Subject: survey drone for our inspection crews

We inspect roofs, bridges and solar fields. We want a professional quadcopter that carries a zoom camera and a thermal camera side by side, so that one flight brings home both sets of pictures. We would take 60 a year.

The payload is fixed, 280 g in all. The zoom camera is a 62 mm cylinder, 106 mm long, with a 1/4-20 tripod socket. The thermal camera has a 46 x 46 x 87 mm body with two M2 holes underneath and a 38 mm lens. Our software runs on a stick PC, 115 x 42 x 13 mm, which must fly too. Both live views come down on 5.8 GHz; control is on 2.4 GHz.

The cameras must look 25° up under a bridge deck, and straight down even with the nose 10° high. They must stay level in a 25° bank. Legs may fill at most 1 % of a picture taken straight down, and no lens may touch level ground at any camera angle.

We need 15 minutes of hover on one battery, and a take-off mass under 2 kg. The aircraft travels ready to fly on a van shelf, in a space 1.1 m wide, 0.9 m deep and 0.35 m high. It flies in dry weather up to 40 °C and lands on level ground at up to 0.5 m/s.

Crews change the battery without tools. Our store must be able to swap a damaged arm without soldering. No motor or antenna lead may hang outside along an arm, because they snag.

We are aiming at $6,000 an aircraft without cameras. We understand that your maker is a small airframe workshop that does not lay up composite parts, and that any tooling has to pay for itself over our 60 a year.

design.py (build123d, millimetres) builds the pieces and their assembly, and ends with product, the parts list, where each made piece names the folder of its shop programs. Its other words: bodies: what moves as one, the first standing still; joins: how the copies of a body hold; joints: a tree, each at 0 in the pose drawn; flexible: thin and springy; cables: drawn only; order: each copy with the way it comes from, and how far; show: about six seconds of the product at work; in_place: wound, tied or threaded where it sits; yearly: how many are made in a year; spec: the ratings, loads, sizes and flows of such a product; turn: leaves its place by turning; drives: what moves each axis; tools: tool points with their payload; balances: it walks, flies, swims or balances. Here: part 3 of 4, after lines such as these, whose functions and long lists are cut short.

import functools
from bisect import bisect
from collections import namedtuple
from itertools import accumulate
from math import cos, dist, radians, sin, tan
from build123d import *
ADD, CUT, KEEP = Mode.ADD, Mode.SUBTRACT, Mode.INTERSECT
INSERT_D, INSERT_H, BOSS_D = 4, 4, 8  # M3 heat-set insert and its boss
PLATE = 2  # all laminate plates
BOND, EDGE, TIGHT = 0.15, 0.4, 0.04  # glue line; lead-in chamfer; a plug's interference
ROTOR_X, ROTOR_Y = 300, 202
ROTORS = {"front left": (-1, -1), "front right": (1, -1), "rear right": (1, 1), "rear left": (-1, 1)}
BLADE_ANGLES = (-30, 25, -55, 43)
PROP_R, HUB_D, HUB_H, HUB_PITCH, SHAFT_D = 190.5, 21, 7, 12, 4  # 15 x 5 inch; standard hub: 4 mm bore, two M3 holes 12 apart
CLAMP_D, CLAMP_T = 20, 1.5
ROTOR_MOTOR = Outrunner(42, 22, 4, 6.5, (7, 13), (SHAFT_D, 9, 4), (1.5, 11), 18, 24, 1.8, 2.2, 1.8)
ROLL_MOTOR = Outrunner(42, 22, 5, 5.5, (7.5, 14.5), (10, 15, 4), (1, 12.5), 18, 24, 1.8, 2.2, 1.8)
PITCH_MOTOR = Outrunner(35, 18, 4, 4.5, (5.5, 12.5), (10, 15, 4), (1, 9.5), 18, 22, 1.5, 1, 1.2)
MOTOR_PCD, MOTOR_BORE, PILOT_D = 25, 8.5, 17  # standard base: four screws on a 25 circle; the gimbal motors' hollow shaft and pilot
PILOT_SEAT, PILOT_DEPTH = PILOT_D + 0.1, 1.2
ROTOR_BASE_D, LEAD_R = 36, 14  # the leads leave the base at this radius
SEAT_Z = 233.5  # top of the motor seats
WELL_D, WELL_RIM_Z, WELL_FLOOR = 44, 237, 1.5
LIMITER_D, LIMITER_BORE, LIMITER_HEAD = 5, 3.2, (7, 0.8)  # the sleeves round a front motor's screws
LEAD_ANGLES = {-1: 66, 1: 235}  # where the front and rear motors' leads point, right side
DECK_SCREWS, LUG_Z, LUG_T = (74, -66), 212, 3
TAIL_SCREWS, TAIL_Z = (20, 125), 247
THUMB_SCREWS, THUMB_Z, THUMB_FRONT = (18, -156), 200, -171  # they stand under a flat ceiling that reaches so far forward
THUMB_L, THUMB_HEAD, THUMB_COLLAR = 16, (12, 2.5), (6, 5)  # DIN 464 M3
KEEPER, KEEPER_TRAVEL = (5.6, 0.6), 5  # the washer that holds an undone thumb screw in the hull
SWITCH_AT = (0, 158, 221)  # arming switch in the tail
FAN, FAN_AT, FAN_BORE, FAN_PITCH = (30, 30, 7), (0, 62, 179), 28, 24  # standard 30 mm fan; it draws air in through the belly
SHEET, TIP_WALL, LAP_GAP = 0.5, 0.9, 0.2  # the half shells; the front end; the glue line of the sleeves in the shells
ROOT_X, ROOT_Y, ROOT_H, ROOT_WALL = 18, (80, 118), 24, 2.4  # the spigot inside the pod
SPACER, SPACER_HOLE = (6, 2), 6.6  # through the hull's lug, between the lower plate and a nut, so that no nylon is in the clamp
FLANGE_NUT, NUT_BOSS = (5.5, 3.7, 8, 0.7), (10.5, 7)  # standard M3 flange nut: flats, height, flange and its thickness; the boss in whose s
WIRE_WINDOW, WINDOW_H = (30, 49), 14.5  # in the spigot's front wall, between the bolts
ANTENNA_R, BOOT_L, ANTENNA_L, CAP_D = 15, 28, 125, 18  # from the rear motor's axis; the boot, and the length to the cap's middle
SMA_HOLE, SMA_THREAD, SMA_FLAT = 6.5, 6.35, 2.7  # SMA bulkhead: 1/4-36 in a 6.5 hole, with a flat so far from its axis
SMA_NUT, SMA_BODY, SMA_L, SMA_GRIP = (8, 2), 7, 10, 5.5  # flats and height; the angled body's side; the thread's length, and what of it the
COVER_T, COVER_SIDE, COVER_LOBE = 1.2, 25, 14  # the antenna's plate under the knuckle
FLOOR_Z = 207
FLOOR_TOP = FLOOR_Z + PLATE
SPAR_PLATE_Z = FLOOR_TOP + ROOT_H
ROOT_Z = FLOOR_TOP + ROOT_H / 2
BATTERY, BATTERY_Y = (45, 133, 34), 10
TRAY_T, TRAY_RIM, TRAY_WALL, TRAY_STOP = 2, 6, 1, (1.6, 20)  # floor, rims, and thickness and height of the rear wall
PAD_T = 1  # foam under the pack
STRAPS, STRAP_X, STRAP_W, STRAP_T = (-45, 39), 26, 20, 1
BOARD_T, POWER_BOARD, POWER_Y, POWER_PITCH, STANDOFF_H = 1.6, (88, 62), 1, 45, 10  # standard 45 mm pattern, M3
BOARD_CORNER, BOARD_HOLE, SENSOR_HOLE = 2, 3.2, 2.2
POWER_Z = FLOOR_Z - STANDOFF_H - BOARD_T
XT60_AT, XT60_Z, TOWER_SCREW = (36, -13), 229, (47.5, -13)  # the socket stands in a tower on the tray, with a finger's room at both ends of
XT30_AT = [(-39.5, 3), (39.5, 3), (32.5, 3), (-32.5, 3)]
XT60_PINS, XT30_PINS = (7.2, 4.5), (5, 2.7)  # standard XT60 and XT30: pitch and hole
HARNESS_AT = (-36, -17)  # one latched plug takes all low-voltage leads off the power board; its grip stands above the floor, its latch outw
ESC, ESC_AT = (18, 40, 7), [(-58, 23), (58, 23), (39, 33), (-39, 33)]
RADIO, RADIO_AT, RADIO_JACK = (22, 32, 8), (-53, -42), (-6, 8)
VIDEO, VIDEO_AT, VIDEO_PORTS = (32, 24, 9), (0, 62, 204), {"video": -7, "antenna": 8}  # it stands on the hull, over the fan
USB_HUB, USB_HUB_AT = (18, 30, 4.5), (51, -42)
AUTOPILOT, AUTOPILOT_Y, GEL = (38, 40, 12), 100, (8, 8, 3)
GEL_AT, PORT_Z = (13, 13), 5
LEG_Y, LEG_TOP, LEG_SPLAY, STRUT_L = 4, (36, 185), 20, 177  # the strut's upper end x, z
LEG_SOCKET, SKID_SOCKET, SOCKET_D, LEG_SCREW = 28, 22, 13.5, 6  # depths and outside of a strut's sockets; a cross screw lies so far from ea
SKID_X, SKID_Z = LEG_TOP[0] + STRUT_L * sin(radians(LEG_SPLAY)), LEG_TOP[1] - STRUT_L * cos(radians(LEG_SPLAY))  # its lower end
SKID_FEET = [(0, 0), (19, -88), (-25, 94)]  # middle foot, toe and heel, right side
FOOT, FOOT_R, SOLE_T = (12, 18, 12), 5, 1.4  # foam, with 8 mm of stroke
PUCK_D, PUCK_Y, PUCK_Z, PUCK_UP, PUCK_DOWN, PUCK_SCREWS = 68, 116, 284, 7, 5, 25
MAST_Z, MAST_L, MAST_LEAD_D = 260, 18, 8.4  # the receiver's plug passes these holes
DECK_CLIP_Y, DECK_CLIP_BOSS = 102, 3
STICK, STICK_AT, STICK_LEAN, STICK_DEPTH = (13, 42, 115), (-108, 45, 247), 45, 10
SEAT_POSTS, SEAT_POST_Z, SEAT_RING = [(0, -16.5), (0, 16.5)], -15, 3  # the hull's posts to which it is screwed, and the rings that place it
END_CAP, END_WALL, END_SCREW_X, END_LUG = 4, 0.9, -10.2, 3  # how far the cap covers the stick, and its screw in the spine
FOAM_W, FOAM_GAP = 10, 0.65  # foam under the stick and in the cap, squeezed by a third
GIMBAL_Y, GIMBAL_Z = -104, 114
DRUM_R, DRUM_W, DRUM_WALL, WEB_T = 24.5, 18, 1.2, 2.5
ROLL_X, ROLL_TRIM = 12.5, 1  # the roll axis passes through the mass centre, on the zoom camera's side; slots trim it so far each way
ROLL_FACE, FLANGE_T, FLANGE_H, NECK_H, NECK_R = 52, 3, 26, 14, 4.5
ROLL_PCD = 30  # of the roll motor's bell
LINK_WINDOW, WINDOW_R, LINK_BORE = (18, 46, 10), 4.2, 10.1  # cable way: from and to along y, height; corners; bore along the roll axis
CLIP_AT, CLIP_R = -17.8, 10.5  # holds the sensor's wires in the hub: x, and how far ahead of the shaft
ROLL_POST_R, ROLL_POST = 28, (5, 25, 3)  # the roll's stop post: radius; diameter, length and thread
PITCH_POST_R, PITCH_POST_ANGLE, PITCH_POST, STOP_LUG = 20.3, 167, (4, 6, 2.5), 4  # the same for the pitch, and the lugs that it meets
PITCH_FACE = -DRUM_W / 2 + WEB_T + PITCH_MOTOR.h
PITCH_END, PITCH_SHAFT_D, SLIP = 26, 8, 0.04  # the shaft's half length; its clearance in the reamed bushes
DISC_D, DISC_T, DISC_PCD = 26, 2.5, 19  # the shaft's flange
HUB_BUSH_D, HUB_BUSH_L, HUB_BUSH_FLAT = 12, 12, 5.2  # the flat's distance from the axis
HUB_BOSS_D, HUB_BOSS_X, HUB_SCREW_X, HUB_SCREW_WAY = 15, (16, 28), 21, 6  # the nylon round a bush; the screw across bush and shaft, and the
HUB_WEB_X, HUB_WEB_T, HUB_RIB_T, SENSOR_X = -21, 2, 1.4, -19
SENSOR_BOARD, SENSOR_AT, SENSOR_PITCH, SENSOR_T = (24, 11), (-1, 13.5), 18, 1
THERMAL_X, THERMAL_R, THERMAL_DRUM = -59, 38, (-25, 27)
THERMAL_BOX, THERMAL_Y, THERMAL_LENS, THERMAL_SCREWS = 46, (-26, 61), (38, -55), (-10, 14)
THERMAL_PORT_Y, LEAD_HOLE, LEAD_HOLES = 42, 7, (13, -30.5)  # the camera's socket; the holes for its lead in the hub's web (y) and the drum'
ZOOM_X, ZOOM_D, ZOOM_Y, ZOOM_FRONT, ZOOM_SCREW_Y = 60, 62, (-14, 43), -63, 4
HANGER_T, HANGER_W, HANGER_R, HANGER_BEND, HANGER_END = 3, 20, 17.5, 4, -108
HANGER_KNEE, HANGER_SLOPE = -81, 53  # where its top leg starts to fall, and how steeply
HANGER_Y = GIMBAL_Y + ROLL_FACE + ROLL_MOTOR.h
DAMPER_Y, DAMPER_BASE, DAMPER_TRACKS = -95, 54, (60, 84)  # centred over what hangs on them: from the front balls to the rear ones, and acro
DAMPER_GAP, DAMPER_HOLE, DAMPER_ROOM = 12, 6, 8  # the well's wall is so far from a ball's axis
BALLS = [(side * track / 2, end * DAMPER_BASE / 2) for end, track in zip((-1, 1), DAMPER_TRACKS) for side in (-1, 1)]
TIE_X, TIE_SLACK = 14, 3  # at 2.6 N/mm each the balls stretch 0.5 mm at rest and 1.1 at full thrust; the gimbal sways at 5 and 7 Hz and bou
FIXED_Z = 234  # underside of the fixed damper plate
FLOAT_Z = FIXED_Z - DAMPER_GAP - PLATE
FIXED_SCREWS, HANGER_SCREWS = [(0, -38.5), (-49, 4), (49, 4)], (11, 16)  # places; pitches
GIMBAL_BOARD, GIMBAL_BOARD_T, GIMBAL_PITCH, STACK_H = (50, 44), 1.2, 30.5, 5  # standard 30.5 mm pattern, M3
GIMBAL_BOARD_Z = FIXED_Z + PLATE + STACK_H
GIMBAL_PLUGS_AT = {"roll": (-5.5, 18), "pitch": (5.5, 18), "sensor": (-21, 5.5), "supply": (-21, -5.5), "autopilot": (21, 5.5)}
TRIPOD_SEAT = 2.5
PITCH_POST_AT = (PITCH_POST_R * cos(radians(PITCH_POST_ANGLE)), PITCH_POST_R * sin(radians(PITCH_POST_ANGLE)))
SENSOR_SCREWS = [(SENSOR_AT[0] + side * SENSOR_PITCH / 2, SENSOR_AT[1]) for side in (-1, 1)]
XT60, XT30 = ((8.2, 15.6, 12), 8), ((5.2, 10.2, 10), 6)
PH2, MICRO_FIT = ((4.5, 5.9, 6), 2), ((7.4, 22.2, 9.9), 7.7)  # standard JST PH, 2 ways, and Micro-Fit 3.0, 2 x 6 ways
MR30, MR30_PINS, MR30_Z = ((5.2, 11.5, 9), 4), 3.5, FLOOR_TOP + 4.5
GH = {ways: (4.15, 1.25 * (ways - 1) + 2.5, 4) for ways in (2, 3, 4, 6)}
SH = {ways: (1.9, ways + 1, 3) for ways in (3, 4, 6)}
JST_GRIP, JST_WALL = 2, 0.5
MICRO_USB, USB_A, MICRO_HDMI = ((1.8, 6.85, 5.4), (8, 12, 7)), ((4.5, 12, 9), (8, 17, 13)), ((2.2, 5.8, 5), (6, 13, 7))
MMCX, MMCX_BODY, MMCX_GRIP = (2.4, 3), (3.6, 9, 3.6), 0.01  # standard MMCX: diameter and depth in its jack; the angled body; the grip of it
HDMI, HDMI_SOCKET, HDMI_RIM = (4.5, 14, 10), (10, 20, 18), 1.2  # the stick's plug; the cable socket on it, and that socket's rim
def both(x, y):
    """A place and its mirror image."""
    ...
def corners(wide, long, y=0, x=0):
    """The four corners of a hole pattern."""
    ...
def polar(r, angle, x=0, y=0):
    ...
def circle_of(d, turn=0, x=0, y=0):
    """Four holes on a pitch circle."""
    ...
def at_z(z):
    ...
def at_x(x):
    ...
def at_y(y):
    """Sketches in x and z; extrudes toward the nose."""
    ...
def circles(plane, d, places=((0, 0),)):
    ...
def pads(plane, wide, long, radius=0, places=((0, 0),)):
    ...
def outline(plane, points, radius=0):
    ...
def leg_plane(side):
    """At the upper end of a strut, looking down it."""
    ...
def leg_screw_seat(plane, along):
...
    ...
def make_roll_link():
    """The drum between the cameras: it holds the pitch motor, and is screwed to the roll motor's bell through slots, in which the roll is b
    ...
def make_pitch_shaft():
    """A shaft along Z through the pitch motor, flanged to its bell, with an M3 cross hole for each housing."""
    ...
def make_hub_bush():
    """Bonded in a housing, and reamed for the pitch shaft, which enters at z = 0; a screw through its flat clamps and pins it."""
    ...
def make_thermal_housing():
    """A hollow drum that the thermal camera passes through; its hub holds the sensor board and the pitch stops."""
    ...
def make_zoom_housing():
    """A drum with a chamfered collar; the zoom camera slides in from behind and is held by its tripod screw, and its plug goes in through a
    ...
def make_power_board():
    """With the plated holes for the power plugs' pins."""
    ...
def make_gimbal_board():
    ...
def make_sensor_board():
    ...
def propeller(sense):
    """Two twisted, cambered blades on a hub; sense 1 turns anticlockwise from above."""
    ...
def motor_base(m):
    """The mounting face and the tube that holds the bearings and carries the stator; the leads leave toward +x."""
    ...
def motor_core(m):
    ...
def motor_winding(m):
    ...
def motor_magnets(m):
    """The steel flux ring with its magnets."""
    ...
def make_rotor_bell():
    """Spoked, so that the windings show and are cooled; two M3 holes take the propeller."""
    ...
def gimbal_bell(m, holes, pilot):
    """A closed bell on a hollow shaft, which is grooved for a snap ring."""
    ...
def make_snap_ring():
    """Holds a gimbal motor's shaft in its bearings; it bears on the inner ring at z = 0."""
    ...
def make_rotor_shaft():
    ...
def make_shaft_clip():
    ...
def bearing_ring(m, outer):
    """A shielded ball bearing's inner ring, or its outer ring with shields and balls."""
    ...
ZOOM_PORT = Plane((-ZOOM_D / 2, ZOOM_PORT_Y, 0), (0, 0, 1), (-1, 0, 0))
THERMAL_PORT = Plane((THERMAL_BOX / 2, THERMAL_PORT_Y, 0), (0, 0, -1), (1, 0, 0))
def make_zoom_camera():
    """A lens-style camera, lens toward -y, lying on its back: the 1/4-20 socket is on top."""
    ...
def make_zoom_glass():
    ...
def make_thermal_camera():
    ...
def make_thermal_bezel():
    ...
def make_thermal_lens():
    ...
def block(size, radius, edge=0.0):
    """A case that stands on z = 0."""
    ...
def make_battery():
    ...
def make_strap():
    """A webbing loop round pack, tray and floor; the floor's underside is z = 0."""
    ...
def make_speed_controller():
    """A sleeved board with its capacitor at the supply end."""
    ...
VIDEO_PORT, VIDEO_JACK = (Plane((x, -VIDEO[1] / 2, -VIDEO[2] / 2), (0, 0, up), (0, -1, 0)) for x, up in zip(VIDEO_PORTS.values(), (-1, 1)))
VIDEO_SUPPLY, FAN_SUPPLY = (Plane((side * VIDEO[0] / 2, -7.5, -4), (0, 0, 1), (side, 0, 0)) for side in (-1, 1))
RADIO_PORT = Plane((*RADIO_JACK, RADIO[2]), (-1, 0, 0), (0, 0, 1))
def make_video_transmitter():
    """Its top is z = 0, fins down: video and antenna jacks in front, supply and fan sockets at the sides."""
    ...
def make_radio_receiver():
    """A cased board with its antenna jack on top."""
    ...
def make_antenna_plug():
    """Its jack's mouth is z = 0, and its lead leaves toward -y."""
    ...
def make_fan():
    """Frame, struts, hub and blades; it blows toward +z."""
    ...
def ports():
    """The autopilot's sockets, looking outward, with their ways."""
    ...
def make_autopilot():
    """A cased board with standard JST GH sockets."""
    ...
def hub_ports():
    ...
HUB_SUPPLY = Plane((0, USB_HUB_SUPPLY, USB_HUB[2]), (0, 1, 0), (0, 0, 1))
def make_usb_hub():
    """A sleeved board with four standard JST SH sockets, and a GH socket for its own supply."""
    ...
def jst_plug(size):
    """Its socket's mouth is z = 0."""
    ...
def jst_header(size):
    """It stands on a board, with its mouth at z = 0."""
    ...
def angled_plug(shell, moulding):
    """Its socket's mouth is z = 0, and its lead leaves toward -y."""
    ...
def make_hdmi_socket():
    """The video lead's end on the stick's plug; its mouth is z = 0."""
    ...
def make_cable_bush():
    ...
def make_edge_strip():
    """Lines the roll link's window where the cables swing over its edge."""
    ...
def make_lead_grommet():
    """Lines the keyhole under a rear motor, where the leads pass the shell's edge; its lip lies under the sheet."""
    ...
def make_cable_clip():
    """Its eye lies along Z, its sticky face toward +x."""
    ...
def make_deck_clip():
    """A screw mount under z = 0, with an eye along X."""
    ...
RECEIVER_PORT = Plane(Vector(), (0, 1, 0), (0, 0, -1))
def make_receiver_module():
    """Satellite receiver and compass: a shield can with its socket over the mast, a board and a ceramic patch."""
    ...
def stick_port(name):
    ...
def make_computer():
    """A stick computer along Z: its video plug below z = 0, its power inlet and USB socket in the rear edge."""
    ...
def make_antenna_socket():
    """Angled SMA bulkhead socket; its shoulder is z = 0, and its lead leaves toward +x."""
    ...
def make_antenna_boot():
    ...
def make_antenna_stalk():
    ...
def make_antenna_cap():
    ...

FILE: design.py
def make_damper_ball():
    """A hollow silicone ball with a button at each end; z = 0 is the floating plate's top."""
    half = [(2, -PLATE - 1.5), (4.5, -PLATE - 1.5), (4.5, -PLATE), (DAMPER_HOLE / 2, -PLATE), (DAMPER_HOLE / 2, 0), (4.5, 0), (4.5, 1), (6, 3), (6.5, DAMPER_GAP / 2)]
    inside = [(5, DAMPER_GAP / 2), (4.6, 3.6), (2, 1)]
    flipped = lambda points: [(r, DAMPER_GAP - z) for r, z in reversed(points)]
    with BuildPart() as ball:
        revolve(turned([*half, *flipped(half[:-1]), *flipped(inside[1:]), *inside]), Axis.Z)
    return ball.part


def make_safety_tie():
    """A cable tie over the fixed plate's middle bar and under the hanger, slack below; z = 0 is the floating plate's top."""
    low, high = -PLATE - HANGER_T - TIE_SLACK, DAMPER_GAP + PLATE
    with BuildPart() as tie:
        for grow, mode in ((1, ADD), (0, CUT)):
            extrude(pads(at_y(0), 2 * (TIE_X + grow), high - low + 2 * grow, 1 + grow, [(0, (low + high) / 2)]), 1.25, both=True, mode=mode)
        extrude(pads(at_x(TIE_X), 4.5, 4.5, 0.8, [(0, DAMPER_GAP / 2)]), 3.5)
    return tie.part


def make_thumb_screw():
    """DIN 464: a knurled head on a high collar."""
    (head_d, head_t), (collar_d, collar_h) = THUMB_HEAD, THUMB_COLLAR
    with BuildPart() as piece:
        revolve(turned([(0, -THUMB_L), (1.15, -THUMB_L), (1.5, 0.35 - THUMB_L), (1.5, 0), (collar_d / 2, 0), (collar_d / 2, collar_h), (head_d / 2, collar_h),
                        (head_d / 2, collar_h + head_t), (0, collar_h + head_t)]), Axis.Z)
        extrude(circles(at_z(collar_h), 0.7, [polar(head_d / 2, angle) for angle in range(5, 360, 15)]), head_t, mode=CUT)
    return piece.part


def make_switch():
    """A lit push button with an M8 x 0.75 body; the panel's face is z = 0."""
    with BuildPart() as switch:
        revolve(turned([(0, 3), (3, 3), (3, 1.5), (5, 1.5), (5.5, 0), (4, 0), (4, -10), (3, -10), (3, -14), (0, -14)]), Axis.Z)
    return switch.part


def socket(size, wall=0.8):
    """A keyed socket that stands on a board."""
    wide, long, high = size
    with BuildPart() as housing:
        extrude(pads(Plane.XY, wide, long), high)
        extrude(keyed(at_z(2), wide - 2 * wall, long - 2 * wall), high, mode=CUT)
    return housing.part


def keyed(plane, wide, long):
    x, y, key = wide / 2, long / 2, wide / 4
    return outline(plane, [(-x, -y), (x, -y), (x, y - key), (x - key, y), (-x + key, y), (-x, y - key)])


def plug(size, grip, wall=0.8):
    wide, long, high = size
    with BuildPart() as housing:
        extrude(keyed(at_z(2), wide - 2 * wall + TIGHT, long - 2 * wall + TIGHT), high - 2)
        extrude(pads(at_z(high), wide, long, 0.5), grip)
    return housing.part


def make_harness_plug():
    """With its thumb latch toward -x."""
    (wide, _, high), grip = MICRO_FIT
    with BuildPart() as housing:
        add(plug(*MICRO_FIT))
        extrude(pads(at_z(high - 3), 1.2, 5, places=[(-wide / 2 - 2, 0)]), grip + 3)
        extrude(pads(at_z(high + 1), 3, 5, places=[(-wide / 2 - 0.5, 0)]), 1.5)
    return housing.part


def make_flange_nut():
    """Its flange lies on z = 0, its flats toward x."""
    flats, high, flange, rim = FLANGE_NUT
    with BuildPart() as nut:
        with BuildSketch():
            RegularPolygon(flats / 2, 6, major_radius=False, rotation=30)
        extrude(amount=high)
        extrude(circles(Plane.XY, flange), rim)
        Hole(1.5)
    return nut.part


def hexagon(across, height, bore):
    """Nuts and standoffs."""
    with BuildPart() as piece:
        with BuildSketch():
            RegularPolygon(across / 2, 6, major_radius=False)
            Circle(bore / 2, mode=CUT)
        extrude(amount=height)
    return piece.part


def screw(d, length, head):
    """A screw with its head's half section, and a hexagon socket."""
    top = head[-1][1]
    with BuildPart() as piece:
        revolve(turned([(0, -length), (d * 0.38, -length), (d / 2, -length + d * 0.12), *head, (0, top)]), Axis.Z)
        with BuildSketch(at_z(top)):
            RegularPolygon(d / 3, 6, major_radius=False)
        extrude(amount=-d / 3, mode=CUT)
    return piece.part


def button_screw(d, length):
    return screw(d, length, [(d / 2, 0), (0.95 * d, 0), (0.95 * d, 0.08 * d), (0.8 * d, 0.32 * d), (0.42 * d, 0.55 * d)])


def cap_screw(d, length, across=None, high=None):
    r, high = (across or 1.9 * d) / 2, high or d
    return screw(d, length, [(d / 2, 0), (r, 0), (r, high - 0.2), (r - 0.2, high)])


def insert(d, length):
    with BuildPart() as piece:
        extrude(circles(Plane.XY, d + 1), -length)
        Hole(d / 2)
    return piece.part


def stop_post(d, length, screw_d):
    """A round standoff or washer, tapped through."""
    with BuildPart() as piece:
        extrude(circles(Plane.XY, d), length)
        Hole(screw_d / 2)
    return piece.part


# Where the copies stand
FLIP, TURNED_OVER = Rotation(180, 0, 0), Location((0, 0, 2 * ROOT_Z), (0, 180, 0))
SEATS = [Location((sx * ROTOR_X, sy * ROTOR_Y, SEAT_Z), (0, 0, 90 + sx * (LEAD_ANGLES[sy] - 90))) for sx, sy in ROTORS.values()]
SPINNERS = [Location((sx * ROTOR_X, sy * ROTOR_Y, SEAT_Z), (0, 0, angle)) for (sx, sy), angle in zip(ROTORS.values(), BLADE_ANGLES)]
GIMBAL = Location((0, GIMBAL_Y, GIMBAL_Z))
ROLL_AXIS = GIMBAL * Location((ROLL_X, 0, 0))
ROLL_BASE = ROLL_AXIS * Plane((0, ROLL_FACE + ROLL_MOTOR.h, 0), (0, 0, 1), (0, -1, 0)).location
PITCH_BASE = GIMBAL * Plane((PITCH_FACE - PITCH_MOTOR.h, 0, 0), (0, 0, 1), (1, 0, 0)).location
ALONG_X = GIMBAL * Plane.YZ.location
POWER_TOP, GIMBAL_BOARD_TOP = POWER_Z + BOARD_T, GIMBAL_BOARD_Z + GIMBAL_BOARD_T
AUTOPILOT_Z = SPAR_PLATE_Z + PLATE + GEL[2]
TRAY_TOP = FLOOR_TOP + TRAY_T
BATTERY_Z = TRAY_TOP + PAD_T
PORTS = {name: Location((0, AUTOPILOT_Y, AUTOPILOT_Z)) * plane.location for name, (plane, _) in ports().items()}
GH_PORTS = {size: [name for name, (_, ways) in ports().items() if ways == size] for size in GH}
HUB_PORTS = {name: Location((*USB_HUB_AT, FLOOR_TOP)) * plane.location for name, plane in hub_ports().items()}
CLIP = Plane((CLIP_AT, -CLIP_R, 0), (-1, 0, 0), (0, 0, 1))
DECK_CLIP = deck_clip_seat().offset(-DECK_CLIP_BOSS)
DAMPERS = Location((ROLL_X, DAMPER_Y, 0))
XT30S = [Location((x, y, POWER_TOP)) for x, y in XT30_AT]
GIMBAL_SUPPLY, HARNESS = DAMPERS * Location((*GIMBAL_PLUGS_AT["supply"], GIMBAL_BOARD_TOP)), Location((*HARNESS_AT, POWER_TOP))
HEADERS = {name: DAMPERS * Location((*GIMBAL_PLUGS_AT[name], GIMBAL_BOARD_TOP + size[2] + 1), (0, 0, turn))
           for name, size, turn in (("roll", SH[3], 90), ("pitch", SH[3], 90), ("sensor", SH[4], 0), ("autopilot", GH[3], 0))}
MR30S = [Location((x, y + ESC[1] / 2, MR30_Z), (-90, 0, 90)) for x, y in ESC_AT]

TRANSMITTER, RECEIVER = Location(VIDEO_AT), Location((0, PUCK_Y, PUCK_Z - PUCK_DOWN + 1))
SUPPLY_PLUGS = {"video": TRANSMITTER * VIDEO_SUPPLY.location, "fan": TRANSMITTER * FAN_SUPPLY.location, "hub": Location((*USB_HUB_AT, FLOOR_TOP)) * HUB_SUPPLY.location}
ANTENNA_PLUGS = {"video": TRANSMITTER * VIDEO_JACK.location, "radio": Location((*RADIO_AT, FLOOR_TOP)) * RADIO_PORT.location}
COMPUTER = STICK_PLANE.location * Location((0, 0, -STICK_DEPTH))
ANGLED_PLUGS = {"power": COMPUTER * stick_port("power").location, "usb": COMPUTER * stick_port("usb").location, "video": TRANSMITTER * VIDEO_PORT.location,
                "thermal": GIMBAL * Location((THERMAL_X, 0, 0)) * THERMAL_PORT.location, "zoom": GIMBAL * Location((ZOOM_X, 0, 0)) * ZOOM_PORT.location}
HUB_BUSHES = [GIMBAL * Plane((side * (PITCH_END - HUB_BUSH_L), 0, 0), (0, side, 0), (side, 0, 0)).location for side in (-1, 1)]
LEG_SCREWS = [leg_screw_seat(leg_plane(side), along).location for along in STRUT_HOLES for side in (-1, 1)]
FEET = [(side * (SKID_X + x), LEG_Y + y) for side in (-1, 1) for x, y in SKID_FEET]
ROLL_POST_SEAT = ROLL_AXIS * Location((0, ROLL_FACE, -ROLL_POST_R), (-90, 0, 0))
PITCH_POST_SEAT = ALONG_X * Location((*PITCH_POST_AT, -DRUM_W / 2)) * FLIP
COVERS = [seat * Location((0, 0, -KNUCKLE_H - COVER_T)) for seat in SEATS[2:]]
ANTENNA_SOCKETS = [cover * Location((ANTENNA_R, 0, COVER_T)) for cover in COVERS]
ANTENNAS = [place * Location((0, 0, SMA_GRIP - SMA_L)) for place in ANTENNA_SOCKETS]
TAIL = Location(SWITCH_AT, (-90, 0, 0))
SPINE_TIP = STICK_PLANE.location * Location((0, 0, SPINE_END))


def on(z, places):
    """Upright copies at one height."""
    return [Location((x, y, z)) for x, y in places]


def under(z, places):
    """Copies that are turned over."""
    return [place * FLIP for place in on(z, places)]


if __name__ == "__main__":
    rotor, roll, pitch = ROTOR_MOTOR, ROLL_MOTOR, PITCH_MOTOR
    rotor_base, rotor_core, rotor_winding, rotor_magnets = motor_base(rotor), motor_core(rotor), motor_winding(rotor), motor_magnets(rotor)
    rotor_bell, rotor_shaft, shaft_clip, snap_ring = make_rotor_bell(), make_rotor_shaft(), make_shaft_clip(), make_snap_ring()
    small_outer, small_inner, thin_outer, thin_inner = (bearing_ring(m, outer) for m in (rotor, roll) for outer in (True, False))
    left_prop, right_prop, clamp_plate, motor_seat = propeller(1), propeller(-1), make_clamp_plate(), make_motor_seat()
    outer_shell, inner_shell, spar_plate, antenna_plate = make_outer_shell(), make_inner_shell(), make_spar_plate(), make_antenna_plate()
    lead_grommet, knuckle_post, motor_sleeve, hub_bush = make_lead_grommet(), make_knuckle_post(), make_motor_sleeve(), make_hub_bush()
    sleeve, spacer, flange_nut = make_root_sleeve(), stop_post(*SPACER, BOARD_HOLE), make_flange_nut()
    strut, foot, sma_nut, antenna_plug = make_strut(), block(FOOT, FOOT_R), hexagon(*SMA_NUT, SMA_THREAD), make_antenna_plug()
    sma, boot, stalk, cap = make_antenna_socket(), make_antenna_boot(), make_antenna_stalk(), make_antenna_cap()
    esc, strap, gel, ball = make_speed_controller(), make_strap(), block(GEL, 1), make_damper_ball()
    xt30, xt30_plug = socket(XT30[0]), plug(*XT30)
    gh_plugs, sh_plugs = ({ways: jst_plug(size) for ways, size in family.items()} for family in (GH, SH))
    sh3, micro_usb = jst_header(SH[3]), angled_plug(*MICRO_USB)
    mr30, mr30_plug = socket(MR30[0]), plug(*MR30)
    standoff, m3_insert, m2_insert = hexagon(5.5, STANDOFF_H, 3), insert(3, INSERT_H), insert(2, 3)
    stack_standoff, board_nut = hexagon(5.5, STACK_H, 3), hexagon(5.5, 2.4, 3)
    m3x5, m3x6, m3x8, m3x14, m3x30, m3x35 = (button_screw(3, length) for length in (5, 6, 8, 14, 30, 35))
    board_screw, board_stud = (cap_screw(3, length, 5.6, 2) for length in (6, 12))
    m25x6, m25x8, m25x16 = (button_screw(2.5, length) for length in (6, 8, 16))
    m2x4, m2x6 = (cap_screw(2, length) for length in (4, 6))
    short_screw, puck_screw, fan_screw = (cap_screw(2.2, length, 4.2, 1.8) for length in (6.5, 9.5, 13))
    tray_screw = screw(3, 8, [(1.5, -1.5), (3, 0)])
    hub_screw, leg_nut = cap_screw(3, 8, 5.5), hexagon(5, 2, 2.5)
    thumb_screw, keeper = make_thumb_screw(), stop_post(*KEEPER, 3)
    power_holes, gimbal_holes = corners(POWER_PITCH, POWER_PITCH, POWER_Y), corners(GIMBAL_PITCH, GIMBAL_PITCH, DAMPER_Y, ROLL_X)
    roll_holes = circle_of(ROLL_PCD, 45)
    assembly = Compound(children=[
        Location() * make_hull(),  # Hull-1
        Location() * make_deck(),  # Deck-1
        Location() * make_canopy(),  # Canopy-1
        TURNED_OVER * outer_shell,  # Outer shell-1
        Location() * outer_shell,  # Outer shell-2
        Location() * inner_shell,  # Inner shell-1
        TURNED_OVER * inner_shell,  # Inner shell-2
        Location() * make_left_arm_root(),  # Left arm root-1
        Location() * make_right_arm_root(),  # Right arm root-1
        Location() * make_left_arm_tip(),  # Left arm tip-1
        Location() * make_right_arm_tip(),  # Right arm tip-1
        *[p * sleeve for p in on(FLOOR_TOP, ALL_ROOT_BOLTS)],  # Root sleeve
        *[p * spacer for p in on(NUT_Z, ALL_ROOT_BOLTS)],  # Root spacer
        *[p * flange_nut for p in under(NUT_Z, ALL_ROOT_BOLTS)],  # Root nut
        Location((0, 0, FLOOR_Z)) * make_floor(),  # Floor-1
        *[Location((0, 0, z)) * spar_plate for z in (FLOOR_Z, SPAR_PLATE_Z)],  # Spar plate
        *[p * m3x35 for p in on(SPAR_PLATE_Z + PLATE, ALL_ROOT_BOLTS)],  # Root bolt
        *[p * m3x6 for p in on(FLOOR_TOP, ALL_FLOOR_SCREWS) + on(FIXED_Z + PLATE, ALL_FIXED_SCREWS)],  # Plate screw
        *[p * m3_insert for p in on(FLOOR_Z, ALL_FLOOR_SCREWS) + on(FIXED_Z, ALL_FIXED_SCREWS) + on(LUG_Z, both(*DECK_SCREWS))],  # Hull insert
        *[p * m3_insert for p in under(TAIL_Z, both(*TAIL_SCREWS)) + under(LUG_Z, both(*THUMB_SCREWS))],  # Cover insert
        *[p * m3x8 for p in on(LUG_Z + LUG_T, both(*DECK_SCREWS)) + under(TAIL_Z - LUG_T - 1, both(*TAIL_SCREWS))],  # Deck screw
        *[p * thumb_screw for p in under(THUMB_Z, both(*THUMB_SCREWS))],  # Thumb screw
        *[p * keeper for p in under(LUG_Z - 0.4, both(*THUMB_SCREWS))],  # Retaining washer
        Location(FAN_AT) * make_fan(),  # Fan-1
        *[p * fan_screw for p in on(FAN_AT[2] + FAN[2], FAN_SCREWS)],  # Fan screw
        *[leg_plane(side).location * strut for side in (-1, 1)],  # Strut
        Location((-SKID_X, LEG_Y, 0)) * make_left_skid(),  # Left skid-1
        Location((SKID_X, LEG_Y, 0)) * make_right_skid(),  # Right skid-1
        *[p * foot for p in on(0, FEET)],  # Foot
        *[p * m25x16 for p in LEG_SCREWS],  # Leg screw
        *[p * Location((0, 0, -SOCKET_D)) * FLIP * leg_nut for p in LEG_SCREWS],  # Leg nut
        *[p * Location((0, 0, -PLATE)) * motor_seat for p in SEATS[:2]],  # Motor seat
        *[p * q * knuckle_post for p in SEATS[2:] for q in on(SHEET - KNUCKLE_H, circle_of(MOTOR_PCD))],  # Knuckle post
        *[p * lead_grommet for p in SEATS[2:]],  # Lead grommet
        *[p * q * motor_sleeve for p in SEATS[:2] for q in on(-PLATE - WELL_FLOOR, circle_of(MOTOR_PCD))],  # Motor sleeve
        *[p * q * m3x8 for p in SEATS[:2] for q in under(-PLATE - WELL_FLOOR - LIMITER_HEAD[1], circle_of(MOTOR_PCD))],  # Front motor screw
        *[p * q * m3x30 for p in COVERS for q in under(0, circle_of(MOTOR_PCD))],  # Rear motor screw
        *[p * rotor_base for p in SEATS],  # Rotor motor base
        *[p * rotor_core for p in SEATS],  # Rotor motor stator
        *[p * rotor_winding for p in SEATS],  # Rotor motor winding
        *[p * Location((0, 0, z)) * small_outer for p in SEATS for z in rotor.races],  # Rotor bearing outer
        *[p * Location((0, 0, z)) * small_inner for p in SPINNERS for z in rotor.races],  # Rotor bearing inner
        *[p * rotor_magnets for p in SPINNERS],  # Rotor motor magnet ring
        *[p * rotor_bell for p in SPINNERS],  # Rotor motor bell
        *[p * rotor_shaft for p in SPINNERS],  # Rotor motor shaft
        *[p * Location((0, 0, rotor.races[0])) * shaft_clip for p in SPINNERS],  # Rotor motor clip
        *[p * Location((0, 0, rotor.h)) * left_prop for p in SPINNERS[0::2]],  # Propeller CCW
        *[p * Location((0, 0, rotor.h)) * right_prop for p in SPINNERS[1::2]],  # Propeller CW
        *[p * Location((0, 0, rotor.h + HUB_H)) * clamp_plate for p in SPINNERS],  # Clamp plate
        *[p * q * m3x14 for p in SPINNERS for q in on(rotor.h + HUB_H + CLAMP_T, both(HUB_PITCH / 2, 0))],  # Propeller screw
        *[p * antenna_plate for p in COVERS],  # Antenna plate
        *[p * sma for p in ANTENNA_SOCKETS],  # Antenna socket
        *[p * Location((0, 0, -COVER_T - SMA_NUT[1])) * sma_nut for p in ANTENNA_SOCKETS],  # Antenna nut
        *[p * boot for p in ANTENNAS],  # Antenna boot
        *[p * stalk for p in ANTENNAS],  # Antenna stalk
        *[p * Location((0, 0, -ANTENNA_L)) * cap for p in ANTENNAS],  # Antenna cap
        *[p * antenna_plug for p in ANTENNA_PLUGS.values()],  # Antenna plug
        Location((0, PUCK_Y, MAST_Z)) * make_mast(),  # Mast-1
        Location((0, PUCK_Y, PUCK_Z)) * make_puck_base(),  # Puck base-1
        Location((0, PUCK_Y, PUCK_Z)) * make_puck_cover(),  # Puck cover-1
        RECEIVER * make_receiver_module(),  # Satellite receiver-1
        RECEIVER * RECEIVER_PORT.location * sh_plugs[6],  # SH6 plug-1
        DECK_CLIP.location * make_deck_clip(),  # Deck clip-1
        DECK_CLIP.offset(DECK_CLIP_BOSS).location * short_screw,  # Clip screw-1
        *[p * puck_screw for p in under(PUCK_Z - PUCK_DOWN, both(PUCK_SCREWS, PUCK_Y))],  # Puck screw
        STICK_PLANE.location * make_computer_seat(),  # Computer seat-1
        COMPUTER * make_computer(),  # Stick computer-1
        COMPUTER * make_hdmi_socket(),  # HDMI socket-1
        STICK_PLANE.location * SEAT_SCREW.location * short_screw,  # Seat screw-1
        *[ANGLED_PLUGS[name] * micro_usb for name in ("power", "thermal", "zoom")],  # Micro-USB plug
        ANGLED_PLUGS["usb"] * angled_plug(*USB_A),  # USB-A plug-1
        ANGLED_PLUGS["video"] * angled_plug(*MICRO_HDMI),  # Micro-HDMI plug-1
        *[STICK_PLANE.location * p * m3_insert for p in on(SEAT_POST_Z, SEAT_POSTS)],  # Seat insert
        *[STICK_PLANE.location * p * m3x8 for p in on(SEAT_BOLT_Z, SEAT_POSTS)],  # Seat bolt
        STICK_PLANE.location * Location((SPINE_X + PAD_T / 2, 0, 1 - STICK_DEPTH)) * block((PAD_T, FOAM_W, SPINE_END + STICK_DEPTH - 2), 0),  # Spine pad-1
        SPINE_TIP * make_end_cap(),  # End cap-1
        SPINE_TIP * Location((0, 0, END_CAP + FOAM_GAP - PAD_T)) * block((FOAM_W - 2, 3 * FOAM_W, PAD_T), 0),  # End pad-1
        SPINE_TIP * Location((END_SCREW_X, 0, END_LUG)) * puck_screw,  # End screw-1
        TAIL * make_switch(),  # Arming switch-1
        TAIL * Location((0, 0, -6)) * hexagon(10, 2, 8),  # Switch nut-1
        Location((0, 0, FLOOR_TOP)) * make_battery_tray(),  # Battery tray-1
        *[p * tray_screw for p in on(TRAY_TOP, power_holes)],  # Tray screw
        Location((*TOWER_SCREW, FLOOR_Z)) * FLIP * short_screw,  # Tower screw-1
        Location((0, BATTERY_Y, TRAY_TOP)) * block((*BATTERY[:2], PAD_T), 3),  # Battery pad-1
        Location((0, BATTERY_Y, BATTERY_Z)) * make_battery(),  # Battery-1
        *[Location((0, y, FLOOR_Z)) * strap for y in STRAPS],  # Battery strap
        *[p * standoff for p in on(POWER_TOP, power_holes)],  # Standoff
        Location((0, POWER_Y, POWER_Z)) * make_power_board(),  # Power board-1
        *[p * board_screw for p in under(POWER_Z, power_holes)],  # Board screw
        Location((*XT60_AT, XT60_Z)) * socket(XT60[0]),  # XT60 socket-1
        Location((*XT60_AT, XT60_Z)) * plug(*XT60),  # XT60 plug-1
        *[p * xt30 for p in XT30S],  # XT30 socket
        *[p * xt30_plug for p in XT30S],  # XT30 plug
        HARNESS * socket(MICRO_FIT[0]),  # Harness socket-1
        HARNESS * make_harness_plug(),  # Harness plug-1
        GIMBAL_SUPPLY * socket(PH2[0]),  # PH2 socket-1
        GIMBAL_SUPPLY * plug(*PH2),  # PH2 plug-1
        *[p * gh_plugs[2] for p in SUPPLY_PLUGS.values()],  # Supply plug
        *[p * esc for p in on(FLOOR_TOP, ESC_AT)],  # Speed controller
        *[p * mr30 for p in MR30S],  # MR30 socket
        *[p * mr30_plug for p in MR30S],  # MR30 plug
        Location((*RADIO_AT, FLOOR_TOP)) * make_radio_receiver(),  # Radio receiver-1
        TRANSMITTER * make_video_transmitter(),  # Video transmitter-1
        *[p * short_screw for p in on(VIDEO_AT[2], VIDEO_SCREWS)],  # Transmitter screw
        Location((*USB_HUB_AT, FLOOR_TOP)) * make_usb_hub(),  # USB hub-1
        *[p * gel for p in on(SPAR_PLATE_Z + PLATE, corners(2 * GEL_AT[0], 2 * GEL_AT[1], ROOT_MID))],  # Gel pad
        Location((0, AUTOPILOT_Y, AUTOPILOT_Z)) * make_autopilot(),  # Autopilot-1
        *[PORTS[name] * gh_plugs[2] for name in GH_PORTS[2]],  # Signal plug
        *[p * gh_plugs[3] for p in [*(PORTS[name] for name in GH_PORTS[3]), HEADERS["autopilot"]]],  # GH3 plug
        *[PORTS[name] * gh_plugs[4] for name in GH_PORTS[4]],  # GH4 plug
        *[PORTS[name] * gh_plugs[6] for name in GH_PORTS[6]],  # GH6 plug
        HEADERS["autopilot"] * jst_header(GH[3]),  # GH3 socket-1
        *[HEADERS[name] * sh3 for name in ("roll", "pitch")],  # SH3 socket
        *[HEADERS[name] * sh_plugs[3] for name in ("roll", "pitch")],  # SH3 plug
        HEADERS["sensor"] * jst_header(SH[4]),  # SH4 socket-1
        *[p * sh_plugs[4] for p in [HEADERS["sensor"], *HUB_PORTS.values()]],  # SH4 plug
        DAMPERS * Location((0, 0, FIXED_Z)) * make_fixed_plate(),  # Fixed damper plate-1
        DAMPERS * Location((0, 0, FLOAT_Z)) * make_floating_plate(),  # Floating damper plate-1
        *[DAMPERS * p * ball for p in on(FLOAT_Z + PLATE, BALLS)],  # Damper ball
        DAMPERS * Location((0, 0, FLOAT_Z + PLATE)) * make_safety_tie(),  # Safety tie-1
        *[p * board_stud for p in under(FIXED_Z, gimbal_holes)],  # Board stud
        *[p * stack_standoff for p in on(FIXED_Z + PLATE, gimbal_holes)],  # Stack standoff
        *[p * board_nut for p in on(GIMBAL_BOARD_TOP, gimbal_holes)],  # Board nut
        DAMPERS * Location((0, 0, GIMBAL_BOARD_Z)) * make_gimbal_board(),  # Gimbal board-1
        ROLL_AXIS * make_hanger(),  # Hanger-1
        *[DAMPERS * p * m3x5 for p in on(FLOAT_Z + PLATE, corners(*HANGER_SCREWS))],  # Hanger screw
        ROLL_BASE * motor_base(roll),  # Roll motor base-1
        ROLL_BASE * motor_core(roll),  # Roll motor stator-1
        ROLL_BASE * motor_winding(roll),  # Roll motor winding-1
        ROLL_BASE * motor_magnets(roll),  # Roll motor magnet ring-1
        ROLL_BASE * gimbal_bell(roll, roll_holes, True),  # Roll motor bell-1
        ROLL_BASE * Location((0, 0, roll.races[0])) * snap_ring,  # Roll motor clip-1
        *[ROLL_BASE * Location((0, 0, z)) * thin_outer for z in roll.races],  # Roll bearing outer
        *[ROLL_BASE * Location((0, 0, z)) * thin_inner for z in roll.races],  # Roll bearing inner
        *[ROLL_BASE * p * m25x8 for p in under(-HANGER_T, circle_of(MOTOR_PCD)) + on(roll.h + FLANGE_T, roll_holes[1:])],  # Roll screw
        GIMBAL * make_roll_link(),  # Roll link-1
        ROLL_AXIS * Location((0, ROLL_FACE - PILOT_DEPTH, 0), (90, 0, 0)) * make_cable_bush(),  # Cable bush-1
        ALONG_X * Location((0, 0, -DRUM_W / 2 - 0.5)) * make_edge_strip(),  # Edge grommet-1
        ROLL_POST_SEAT * stop_post(*ROLL_POST),  # Roll stop post-1
        ROLL_POST_SEAT * Location((0, 0, -FLANGE_T)) * FLIP * m3x8,  # Roll stop screw-1
        PITCH_POST_SEAT * stop_post(*PITCH_POST),  # Pitch stop post-1
        PITCH_POST_SEAT * Location((0, 0, -WEB_T)) * FLIP * m25x6,  # Pitch stop screw-1
        PITCH_BASE * motor_base(pitch),  # Pitch motor base-1
        PITCH_BASE * motor_core(pitch),  # Pitch motor stator-1
        PITCH_BASE * motor_winding(pitch),  # Pitch motor winding-1
        PITCH_BASE * motor_magnets(pitch),  # Pitch motor magnet ring-1
        PITCH_BASE * gimbal_bell(pitch, circle_of(DISC_PCD), False),  # Pitch motor bell-1
        PITCH_BASE * Location((0, 0, pitch.races[0])) * snap_ring,  # Pitch motor clip-1
        *[PITCH_BASE * Location((0, 0, z)) * thin_outer for z in pitch.races],  # Pitch bearing outer
        *[PITCH_BASE * Location((0, 0, z)) * thin_inner for z in pitch.races],  # Pitch bearing inner
        *[PITCH_BASE * p * m25x6 for p in under(-WEB_T, circle_of(MOTOR_PCD)) + on(pitch.h + DISC_T, circle_of(DISC_PCD))],  # Pitch screw
        ALONG_X * make_pitch_shaft(),  # Pitch shaft-1
        GIMBAL * make_thermal_housing(),  # Thermal housing-1
        GIMBAL * make_zoom_housing(),  # Zoom housing-1
        *[p * hub_bush for p in HUB_BUSHES],  # Hub bush
        *[GIMBAL * p * hub_screw for p in under(-HUB_BUSH_FLAT, both(HUB_SCREW_X, 0))],  # Hub screw
        ALONG_X * Location((*SENSOR_AT, SENSOR_X)) * make_sensor_board(),  # Sensor board-1
        *[ALONG_X * p * m2_insert for p in on(SENSOR_X, SENSOR_SCREWS)],  # Sensor insert
        *[ALONG_X * p * m2x4 for p in on(SENSOR_X + SENSOR_T, SENSOR_SCREWS)],  # Sensor screw
        GIMBAL * CLIP.location * make_cable_clip(),  # Cable clip-1
        GIMBAL * Location((THERMAL_X, 0, 0)) * make_thermal_camera(),  # Thermal camera-1
        GIMBAL * Location((THERMAL_X, 0, 0)) * make_thermal_bezel(),  # Thermal bezel-1
        GIMBAL * Location((THERMAL_X, 0, 0)) * make_thermal_lens(),  # Thermal lens-1
        *[GIMBAL * p * m2x6 for p in under(-THERMAL_BOX / 2 - 3, [(THERMAL_X, y) for y in THERMAL_SCREWS])],  # Camera screw
        GIMBAL * Location((ZOOM_X, 0, 0)) * make_zoom_camera(),  # Zoom camera-1
        GIMBAL * Location((ZOOM_X, 0, 0)) * make_zoom_glass(),  # Zoom glass-1
        GIMBAL * Location((ZOOM_X, ZOOM_SCREW_Y, ZOOM_D / 2 + TRIPOD_SEAT)) * cap_screw(6.35, 8, 10, 2),  # Tripod screw-1
    ])


def lead(d, finish, *route):
    """A cable from corner to corner with rounded bends; it passes an Axis in that one's direction. It starts on the airframe; a body's name hands the next stops to that body."""
    body, stops = "airframe", []
    for item in route:
        if isinstance(item, str):
            body = item
        else:
            stops.append((body, item.position, item.direction) if isinstance(item, Axis) else (body, Vector(item), None))
    runs = [b[1] - a[1] for a, b in zip(stops, stops[1:])]
    ways = [run.normalized() for run in runs]
    turns = [0, *(tan(radians(a.get_angle(b) / 2)) * (stop[2] is None) for a, b, stop in zip(ways, ways[1:], stops[1:])), 0]
    through = [(*stops[0][:2], ways[0])]
    for k, (body, corner, way) in enumerate(stops[1:-1], 1):
        radius = min(6 * d, *(0.96 * runs[j].length / (turns[j] + turns[j + 1] + 1e-9) for j in (k - 1, k)))
        trim = radius * turns[k]
        through += [(body, corner - ways[k - 1] * trim, ways[k - 1]), (body, corner + ways[k] * trim, ways[k])] if trim > 0.5 else [(body, corner, way or ways[k])]
    through.append((*stops[-1][:2], ways[-1]))
    return {"d": d, "finish": finish, "through": [[body, [round(v, 2) for v in p], [round(v, 3) for v in way]] for body, p, way in through]}


def loom(d, colours, *route):
    """Single wires that lie round one line, d across in all."""
    count = len(colours)
    core = d / (1 + 1 / sin(radians(180 / count)))
    wires = [{"d": round(core, 2), "finish": f"{colour} rubber", "through": []} for colour in colours]
    line = lead(d, None, *route)["through"]
    before = Vector(line[0][2]).normalized()
    beside = Plane((0, 0, 0), z_dir=before).x_dir
    for body, point, way in line:
        axis = Axis((0, 0, 0), way)
        beside -= (before + axis.direction) * (beside.dot(axis.direction) / (1 + before.dot(axis.direction)))  # carried round the bend without twist
        before = axis.direction
        for k, wire in enumerate(wires):
            wire["through"].append([body, [round(v, 2) for v in Vector(point) + beside.rotate(axis, 360 * k / count) * (d - core) / 2], way])
    return wires

def into_boom(lane, z=ROOT_Z - 4):
    """Through the spigot's window and along the boom."""
    x = sum(WIRE_WINDOW) / 2 - 0.5 - lane
    return [(x, ROOT_Y[0] - 2, z), (x, 99.5 + 0.9 * lane, z), (70, 100 + lane, z), *(in_arm(row, lane) for row in (3, 6, 10, 14))]


def sided(side, route):
    return [(side * x, y, z) for x, y, z in route]


def phase_wires(side, end):
    """A motor's three thin-walled 18 AWG leads, from their plug at the speed controller to the winding."""
    wires, (esc_x, esc_y) = [], ESC_AT[1 if end < 0 else 2]
    for k, colour in zip((-1, 0, 1), PHASES):
        step = k * LANE
        lane, x = step + end * 1.5 * LANE, esc_x - k * MR30_PINS
        rear, z = esc_y + ESC[1] / 2 + MR30[0][2] + MR30[1], MR30_Z
        branch = [in_arm(row, step, inset) for row, inset in ((16, 14), (19, 12), (22, 14), (25, 18), (29, None), (33, None), (37, None), (41, None), (45, None))]
        motor = polar(step, LEAD_ANGLES[end] - 90, *polar(LEAD_R, LEAD_ANGLES[end], ROTOR_X, end * ROTOR_Y))
        route = [(x, rear, z), (x, rear + 3.2, z), *into_boom(lane), *(branch if end < 0 else []), (*motor, ROOT_Z - 1), (*motor, SEAT_Z + 5.2)]
        wires.append(lead(PHASE_D, f"{colour} rubber", *sided(side, route)))
    return wires


def supply_wires(socket_at, esc_at):
    """Plus and minus from an XT30 plug to a speed controller."""
    (sx, sy), top, x, y = socket_at, POWER_TOP + XT30[0][2] + XT30[1], esc_at[0], esc_at[1] - ESC[1] / 2 + 6
    return [lead(PHASE_D, colour, (sx, sy + k * 2.5, top), (sx, sy + k * 2.5, top + 12 - k * 1.5), (x - k * x / abs(x) * 3, y, top + 12 - k * 1.5), (x - k * x / abs(x) * 3, y, FLOOR_TOP + ESC[2]))
            for k, colour in ((-1, "black rubber"), (1, "red rubber"))]


def out_of(place, reach):
    """From the back of a JST plug to a place so far out."""
    return [tuple((place * Location((0, 0, JST_GRIP + out))).position) for out in (0, reach)]


def out_of_angled(name, kind, reach):
    """From an angled plug's moulding to a place so far out."""
    _, (_, long, high) = kind
    return [tuple((ANGLED_PLUGS[name] * Location((0, -long / 2 - out, high - 3))).position) for out in (0, reach)]


def out_of_plug(place, kind, reach, along=0):
    """From the back of a plug that stands in a socket on a board to a place so far out."""
    (_, _, high), grip = kind
    return [tuple((place * Location((0, along, high + grip + out))).position) for out in (0, reach)]


def coaxial(name, side, *route):
    """A 1.37 mm lead from a radio's plug through a boom to its antenna's socket; the route is given for the right side."""
    wide, long, high = MMCX_BODY
    start = [(ANTENNA_PLUGS[name] * Location((0, wide / 2 - long - out, high / 2))).position for out in (0, 6)]
    end = [(ANTENNA_SOCKETS[side < 0] * Location((SMA_BODY / 2 + out, 0, SMA_BODY - 1.5))).position for out in (8, 0)]
    lane = -3.5 * LANE
    return lead(1.4, "grey plastic", *start, *sided(side, [*route, *into_boom(lane, ROOT_Z + 1)[:-1], (*in_arm(12, lane)[:2], ROOT_Z - 4)]), *end)


def to_autopilot(name, x):
    """Along the battery at x, and into a plug in the autopilot's side."""
    _, y, z = end = out_of(PORTS[name], 0)[0]
    return [(x, 70, z), (x, y, z), end]


def in_seat(*places):
    return [tuple(STICK_PLANE.from_local_coords(place)) for place in places]


def gimbal_at(x, y, z):
    return (x, GIMBAL_Y + y, GIMBAL_Z + z)


def down_hanger(x, y, rise=9.3):
    """The slack drop past the dampers, and on down over the hanger's slope as far as y."""
    return [(x, at, FLOAT_Z - HANGER_T / 2 + rise - (at - HANGER_KNEE) * tan(radians(HANGER_SLOPE))) for at in (LOOP_Y, y)]


def through_roll(x, bore_x, bore_z):
    """Down behind the hanger and forward through the roll motor's hollow shaft."""
    y = HANGER_Y + 11 - bore_z
    return [*down_hanger(x, y), (ROLL_X + bore_x, y, GIMBAL_Z + bore_z), "roll link", gimbal_at(ROLL_X + bore_x, LINK_WINDOW[1] - 3, bore_z)]


def coil(x, first, last, turn):
    """A loose flat spiral round the pitch shaft, from one radius to another, which is fast to the cradle only at its end: looking down unwinds it."""
    stops = [Axis(gimbal_at(x, *polar(first + (last - first) * angle / turn, -angle)), (0, *polar(1, -angle - 90))) for angle in (50, *range(170, turn + 1, 40))]
    return [stops[0], "cradle", *stops[1:]]


PHASE_D, LANE, LOOP_Y = 1.8, 2.2, -66.3  # 18 AWG (0.8 mm2) in a thin sleeve for 200 C, and its pitch side by side; where the gimbal's leads drop past the floor's front edge
ESC_TOP, PACK_FRONT, PORT_LEVEL, PLUG_ARCH = FLOOR_TOP + ESC[2], BATTERY_Y - BATTERY[1] / 2, AUTOPILOT_Z + PORT_Z, GIMBAL_BOARD_TOP + 12
UNDER_FLOOR, PACK_LEADS_Z = FLOOR_Z - 4, BATTERY_Z + 24
PAIR, PHASES, SERIAL, DATA = ("red", "black"), ("black", "red", "yellow"), ("green", "white", "black"), ("red", "white", "black", "green")
USB_D, SCREENED = 2.2, "black plastic"  # a screened four-core USB lead

# Rails
#   VBAT   14.8 V from the 4S pack, 17 A in hover and 64 A for seconds, then held to 60 A by the autopilot: XT60, two 12 AWG leads, 0.5 milliohm shunt on the power board
#   +5V    3 A step-down on the power board for the autopilot, which feeds radio receiver, satellite receiver and arming switch: 0.5 A
#   +5V_PC 3 A step-down, set to 5.17 V for the drop in the leads: 1.55 A to the stick computer's inlet, which is rated 1.8 A, and by a
#     pair of its own 0.76 A to the self-powered USB hub, whose ports give the cameras 0.4 and 0.3 A; the hub draws nothing from the computer
#   +12V   3 A step-down for the gimbal board and the video transmitter, whose fan socket feeds the fan
#   Fuses on the power board: 25 A before each XT30, 3 A before each step-down, 1.5 A self-resetting before the hub
#   The three rails leave by one Micro-Fit plug. Its harness, the video lead and both coaxial leads lie in the hull, clear of the floor
# Loads and inputs
#   Rotor motors, 6 A in hover and 15 A peak each: a 30 A speed controller on an XT30, three 18 AWG leads on an MR30, pulse lead from the autopilot; sensorless, no brake
#   Roll and pitch motors, 1 A and 1.3 A peak: a DRV8313 on the gimbal board, one three-core lead each; no brake
#   Cradle sensor: I2C lead to the gimbal board.  Pack current and voltage: two cores of its supply lead to the autopilot, which lands on a low pack
#   Payload: both cameras and the autopilot are on the computer's USB hub; the computer works zoom and shutter, tags the exposures with the
#     autopilot's position, and sends both live views by HDMI to the video transmitter
#   Stop: the arming switch and the radio's motor cut end the pulses to all four controllers; the XT60 isolates everything
CABLES = [
    *[lead(4, colour, (XT60_AT[0], y, XT60_Z + XT60[0][2] + XT60[1]), (XT60_AT[0], y, top), (x + 4, PACK_FRONT - 13, top), (x, PACK_FRONT - 13, PACK_LEADS_Z), (x, PACK_FRONT, PACK_LEADS_Z))
      for colour, x, y, top in (("red rubber", 19.5, XT60_AT[1] - XT60_PINS[0] / 2, 262), ("black rubber", 15, XT60_AT[1] + XT60_PINS[0] / 2, 266))],  # battery
    *[lead(4, colour, *((XT60_AT[0], XT60_AT[1] + side * XT60_PINS[0] / 2, z) for z in (XT60_Z, POWER_TOP))) for side, colour in ((-1, "red rubber"), (1, "black rubber"))],  # its socket to the power board
    *[wire for at, esc_at in zip(XT30_AT, ESC_AT) for wire in supply_wires(at, esc_at)],
    *[wire for side, end in ROTORS.values() for wire in phase_wires(side, end)],
    *[wire for name, (side, end) in ROTORS.items() for x, y, run in [(36, 47, 36) if end > 0 else (53, 37, 42)]
      for wire in loom(1.8, ("white", "black"), (side * x, y, ESC_TOP), (side * x, y, 234), *to_autopilot(name, side * run))],  # throttle pulses
    *loom(2.6, ("red", "white", "yellow", "black"), *out_of_plug(HARNESS, MICRO_FIT, 28, 7.5), *to_autopilot("supply", -31)),  # autopilot supply
    *loom(2, (*PAIR, "white"), (-47, -38, FLOOR_TOP + RADIO[2]), (-47, -38, PORT_LEVEL), *to_autopilot("radio", -47)),  # radio receiver
    *loom(2.4, (*DATA, "yellow", "blue"), *out_of(PORTS["satellite"], 8), (-28, 86, 256), (-28, 100, 253), *(DECK_CLIP.from_local_coords((x, -5, -2.8)) for x in (-9, 9)),
          (17, 100, 254), (15, 116, 252.5), (0, PUCK_Y, 252.5), out_of(RECEIVER * RECEIVER_PORT.location, 0)[0]),  # satellite receiver, with a loop to lift the deck by
    *loom(2, (*PAIR, "white"), (0, SWITCH_AT[1] - 14, SWITCH_AT[2]), (0, 133, SWITCH_AT[2]), *out_of(PORTS["switch"], 11)[::-1]),  # arming switch: supply, lamp and contact
    coaxial("radio", -1, (70, -4, 217), (70, 48, 224), (62, 72, 222)),
    coaxial("video", 1, (76, 48, 199.5), (76, 52, 222), (62, 72, 222)),
    *loom(2.6, PAIR, *out_of_plug(HARNESS, MICRO_FIT, 8, 1.5), (-74, -11, 222.5), (-75, 33, 216), *in_seat((-8.5, -3, -44), (-8.5, -3, -25.5), (-8, 33, -25.5), (0, 31, -6)),
          *out_of_angled("power", MICRO_USB, 5)[::-1]),  # computer supply
    *loom(2, PAIR, *out_of_plug(HARNESS, MICRO_FIT, 14, 4.5), (-76, -20, 228.5), (-74, -37, UNDER_FLOOR), (72, -37, UNDER_FLOOR), (72, -35, 225), *out_of(SUPPLY_PLUGS["hub"], 9.5)[::-1]),  # hub supply
    lead(USB_D, SCREENED, *out_of(HUB_PORTS["computer"], 10), (75, -42.5, 225.5), (75, -42, UNDER_FLOOR), (-78, -42, UNDER_FLOOR), (-80, -36, 214), (-78, 14, 212), (-72, 38, 208),
         *in_seat((-8.5, 2, -44), (-8.5, 2, -29), (-8, 35, -29)), *out_of_angled("usb", USB_A, 20)[::-1]),  # USB hub to computer
    lead(3, SCREENED, *in_seat((0, 0, -STICK_DEPTH - HDMI_SOCKET[2]), (0, 0, -46)), (-66, 46, 201), *out_of_angled("video", MICRO_HDMI, 30)[::-1]),  # computer to video transmitter
    lead(USB_D, SCREENED, *out_of(HUB_PORTS["autopilot"], 14), (60, -18, 230), (58, 40, 242), (40, 66, 257), *out_of(PORTS["computer"], 8)[::-1]),  # autopilot to USB hub
    *loom(2, PAIR, *out_of_plug(HARNESS, MICRO_FIT, 11, -4.5), (-71, -23, 225.5), (-71, -14, UNDER_FLOOR), (-62, 36, UNDER_FLOOR), (-30, 42, UNDER_FLOOR + 0.5),
          *out_of(SUPPLY_PLUGS["video"], 9)[::-1]),  # video supply
    *loom(1.8, PAIR, *out_of(SUPPLY_PLUGS["fan"], 9), (27, 55, 184), (FAN[0] / 2, 55, 184)),  # fan
    *loom(2.6, PAIR, *out_of_plug(HARNESS, MICRO_FIT, 24, -7.5), (-34, -60, 244), (-22, -96, 258), *out_of_plug(GIMBAL_SUPPLY, PH2, 7.5)[::-1]),  # gimbal supply
    *loom(1.8, SERIAL, *out_of(HEADERS["autopilot"], 7), (48, -72, 250), (62, -40, 240), (62, -10, 239), (31, 45, 243), *to_autopilot("gimbal", 31)),  # gimbal commands
    *loom(1.8, PHASES, *out_of(HEADERS["roll"], 7), (1, LOOP_Y, PLUG_ARCH), *down_hanger(1, HANGER_Y - 2.8, -4), (ROLL_X, HANGER_Y - 2.8, GIMBAL_Z + 28),
          (ROLL_X, HANGER_Y - 2.8, GIMBAL_Z + 19)),  # roll motor
    *loom(1.8, PHASES, *out_of(HEADERS["pitch"], 9), (8.8, LOOP_Y, PLUG_ARCH + 2), *through_roll(8.8, -2.2, 0),
          gimbal_at(2, 32, 0), gimbal_at(2, 20.8, 0), gimbal_at(-1, 18, 11), gimbal_at(-4, 9, 19), gimbal_at(-4, 0.5, 18)),  # pitch motor
    *loom(1.6, DATA, *out_of(HEADERS["sensor"], 10), (-4, -72, PLUG_ARCH + 5), (6, LOOP_Y, PLUG_ARCH + 5), *through_roll(6, 0, 2.2), gimbal_at(-2, 30, 2.2), gimbal_at(-2, 21, 2.2), gimbal_at(-11.6, 20, 1),
          *coil(-11.6, 17, 9, 490), *(Axis(gimbal_at(*CLIP.offset(z).origin), CLIP.z_dir) for z in (-2, 2)), gimbal_at(-16, -7, 10), gimbal_at(SENSOR_X + SENSOR_T + 0.5, SENSOR_AT[0], SENSOR_AT[1] + 4)),  # cradle sensor
    lead(USB_D, SCREENED, *out_of(HUB_PORTS["zoom"], 9), (31, -60.5, 220), (14.4, LOOP_Y, 220), *through_roll(14.4, 2.3, 0), gimbal_at(6, 31.5, 0), gimbal_at(6, 23, 0), gimbal_at(15.3, 20.5, -3.5),
         *coil(15.3, 18, 16, 290), gimbal_at(15.5, 15, 8), gimbal_at(24.5, 15, 0), *out_of_angled("zoom", MICRO_USB, 3)[::-1]),  # zoom camera
    lead(USB_D, SCREENED, *out_of(HUB_PORTS["thermal"], 10), (31, -60.5, 224), (11.6, LOOP_Y, 224), *through_roll(11.6, 0, -2.3), gimbal_at(-2, 31, -2.3), gimbal_at(-3, 23.5, -2), gimbal_at(-13.7, 20.8, -1.6),
         *coil(-13.7, 14, 12, 290), gimbal_at(-14.5, 12.5, 6.5), gimbal_at(-20, LEAD_HOLES[0], 0), gimbal_at(LEAD_HOLES[1], LEAD_HOLES[0], 0), *out_of_angled("thermal", MICRO_USB, 6)[::-1]),  # thermal camera
]


def made(folder, material, finish, **more):
    return {"folder": folder, "material": material, "finish": finish, **more}


def bought(name, material, finish, grams, *threads):
    return {"bought": name, "material": material, "finish": finish, "grams": grams, **({"threads": list(threads)} if threads else {})}


def thread(d, pitch, start, end, male=False):
    return {"male": male, "d": d, "pitch": pitch, "from": list(start), "to": list(end)}


def tapped(d, pitch, places, z0, z1):
    return [thread(d, pitch, (x, y, z0), (x, y, z1)) for x, y in places]


def copies(name, *numbers):
    return [f"{name}-{n}" for n in numbers]


def span(name, first, last):
    return copies(name, *range(first, last + 1))


def put(names, way, travel):
    return {"put": [names] if isinstance(names, str) else names, "from": [round(v, 4) for v in way], "travel": travel}


def rotor_fixed(n):
    return [f"Rotor motor {part}-{n}" for part in ("base", "stator", "winding")] + span("Rotor bearing outer", 2 * n - 1, 2 * n)


def rotor_moving(n):
    return [f"Rotor motor {part}-{n}" for part in ("bell", "magnet ring", "shaft", "clip")] + span("Rotor bearing inner", 2 * n - 1, 2 * n)


def gimbal_fixed(axis):
    return [f"{axis} motor {part}-1" for part in ("base", "stator", "winding")] + span(f"{axis} bearing outer", 1, 2)


def gimbal_moving(axis):
    return [f"{axis} motor {part}-1" for part in ("bell", "magnet ring", "clip")] + span(f"{axis} bearing inner", 1, 2)


def gimbal_motor(axis, name, m, holes, grams):
    base, stator, winding, ring, bell = grams
    return {f"{axis} motor base": bought(name, ALUMINIUM, BLACK_METAL, base, *tapped(2.5, 0.45, circle_of(MOTOR_PCD), 0, m.base)),
            f"{axis} motor stator": bought(name, "electrical steel M270-35A", "steel", stator),
            f"{axis} motor winding": bought(name, "copper", "copper", winding),
            f"{axis} motor magnet ring": bought(name, "steel", "blackened steel", ring),
            f"{axis} motor bell": bought(name, ALUMINIUM, BLACK_METAL, bell, *tapped(2.5, 0.45, holes, m.h, m.h - m.base)),
            f"{axis} motor clip": bought(name, "spring steel", "blackened steel", 0.1),
            f"{axis} bearing outer": bought(name, "bearing steel 100Cr6", "steel", 1.2),
            f"{axis} bearing inner": bought(name, "bearing steel 100Cr6", "steel", 0.6)}
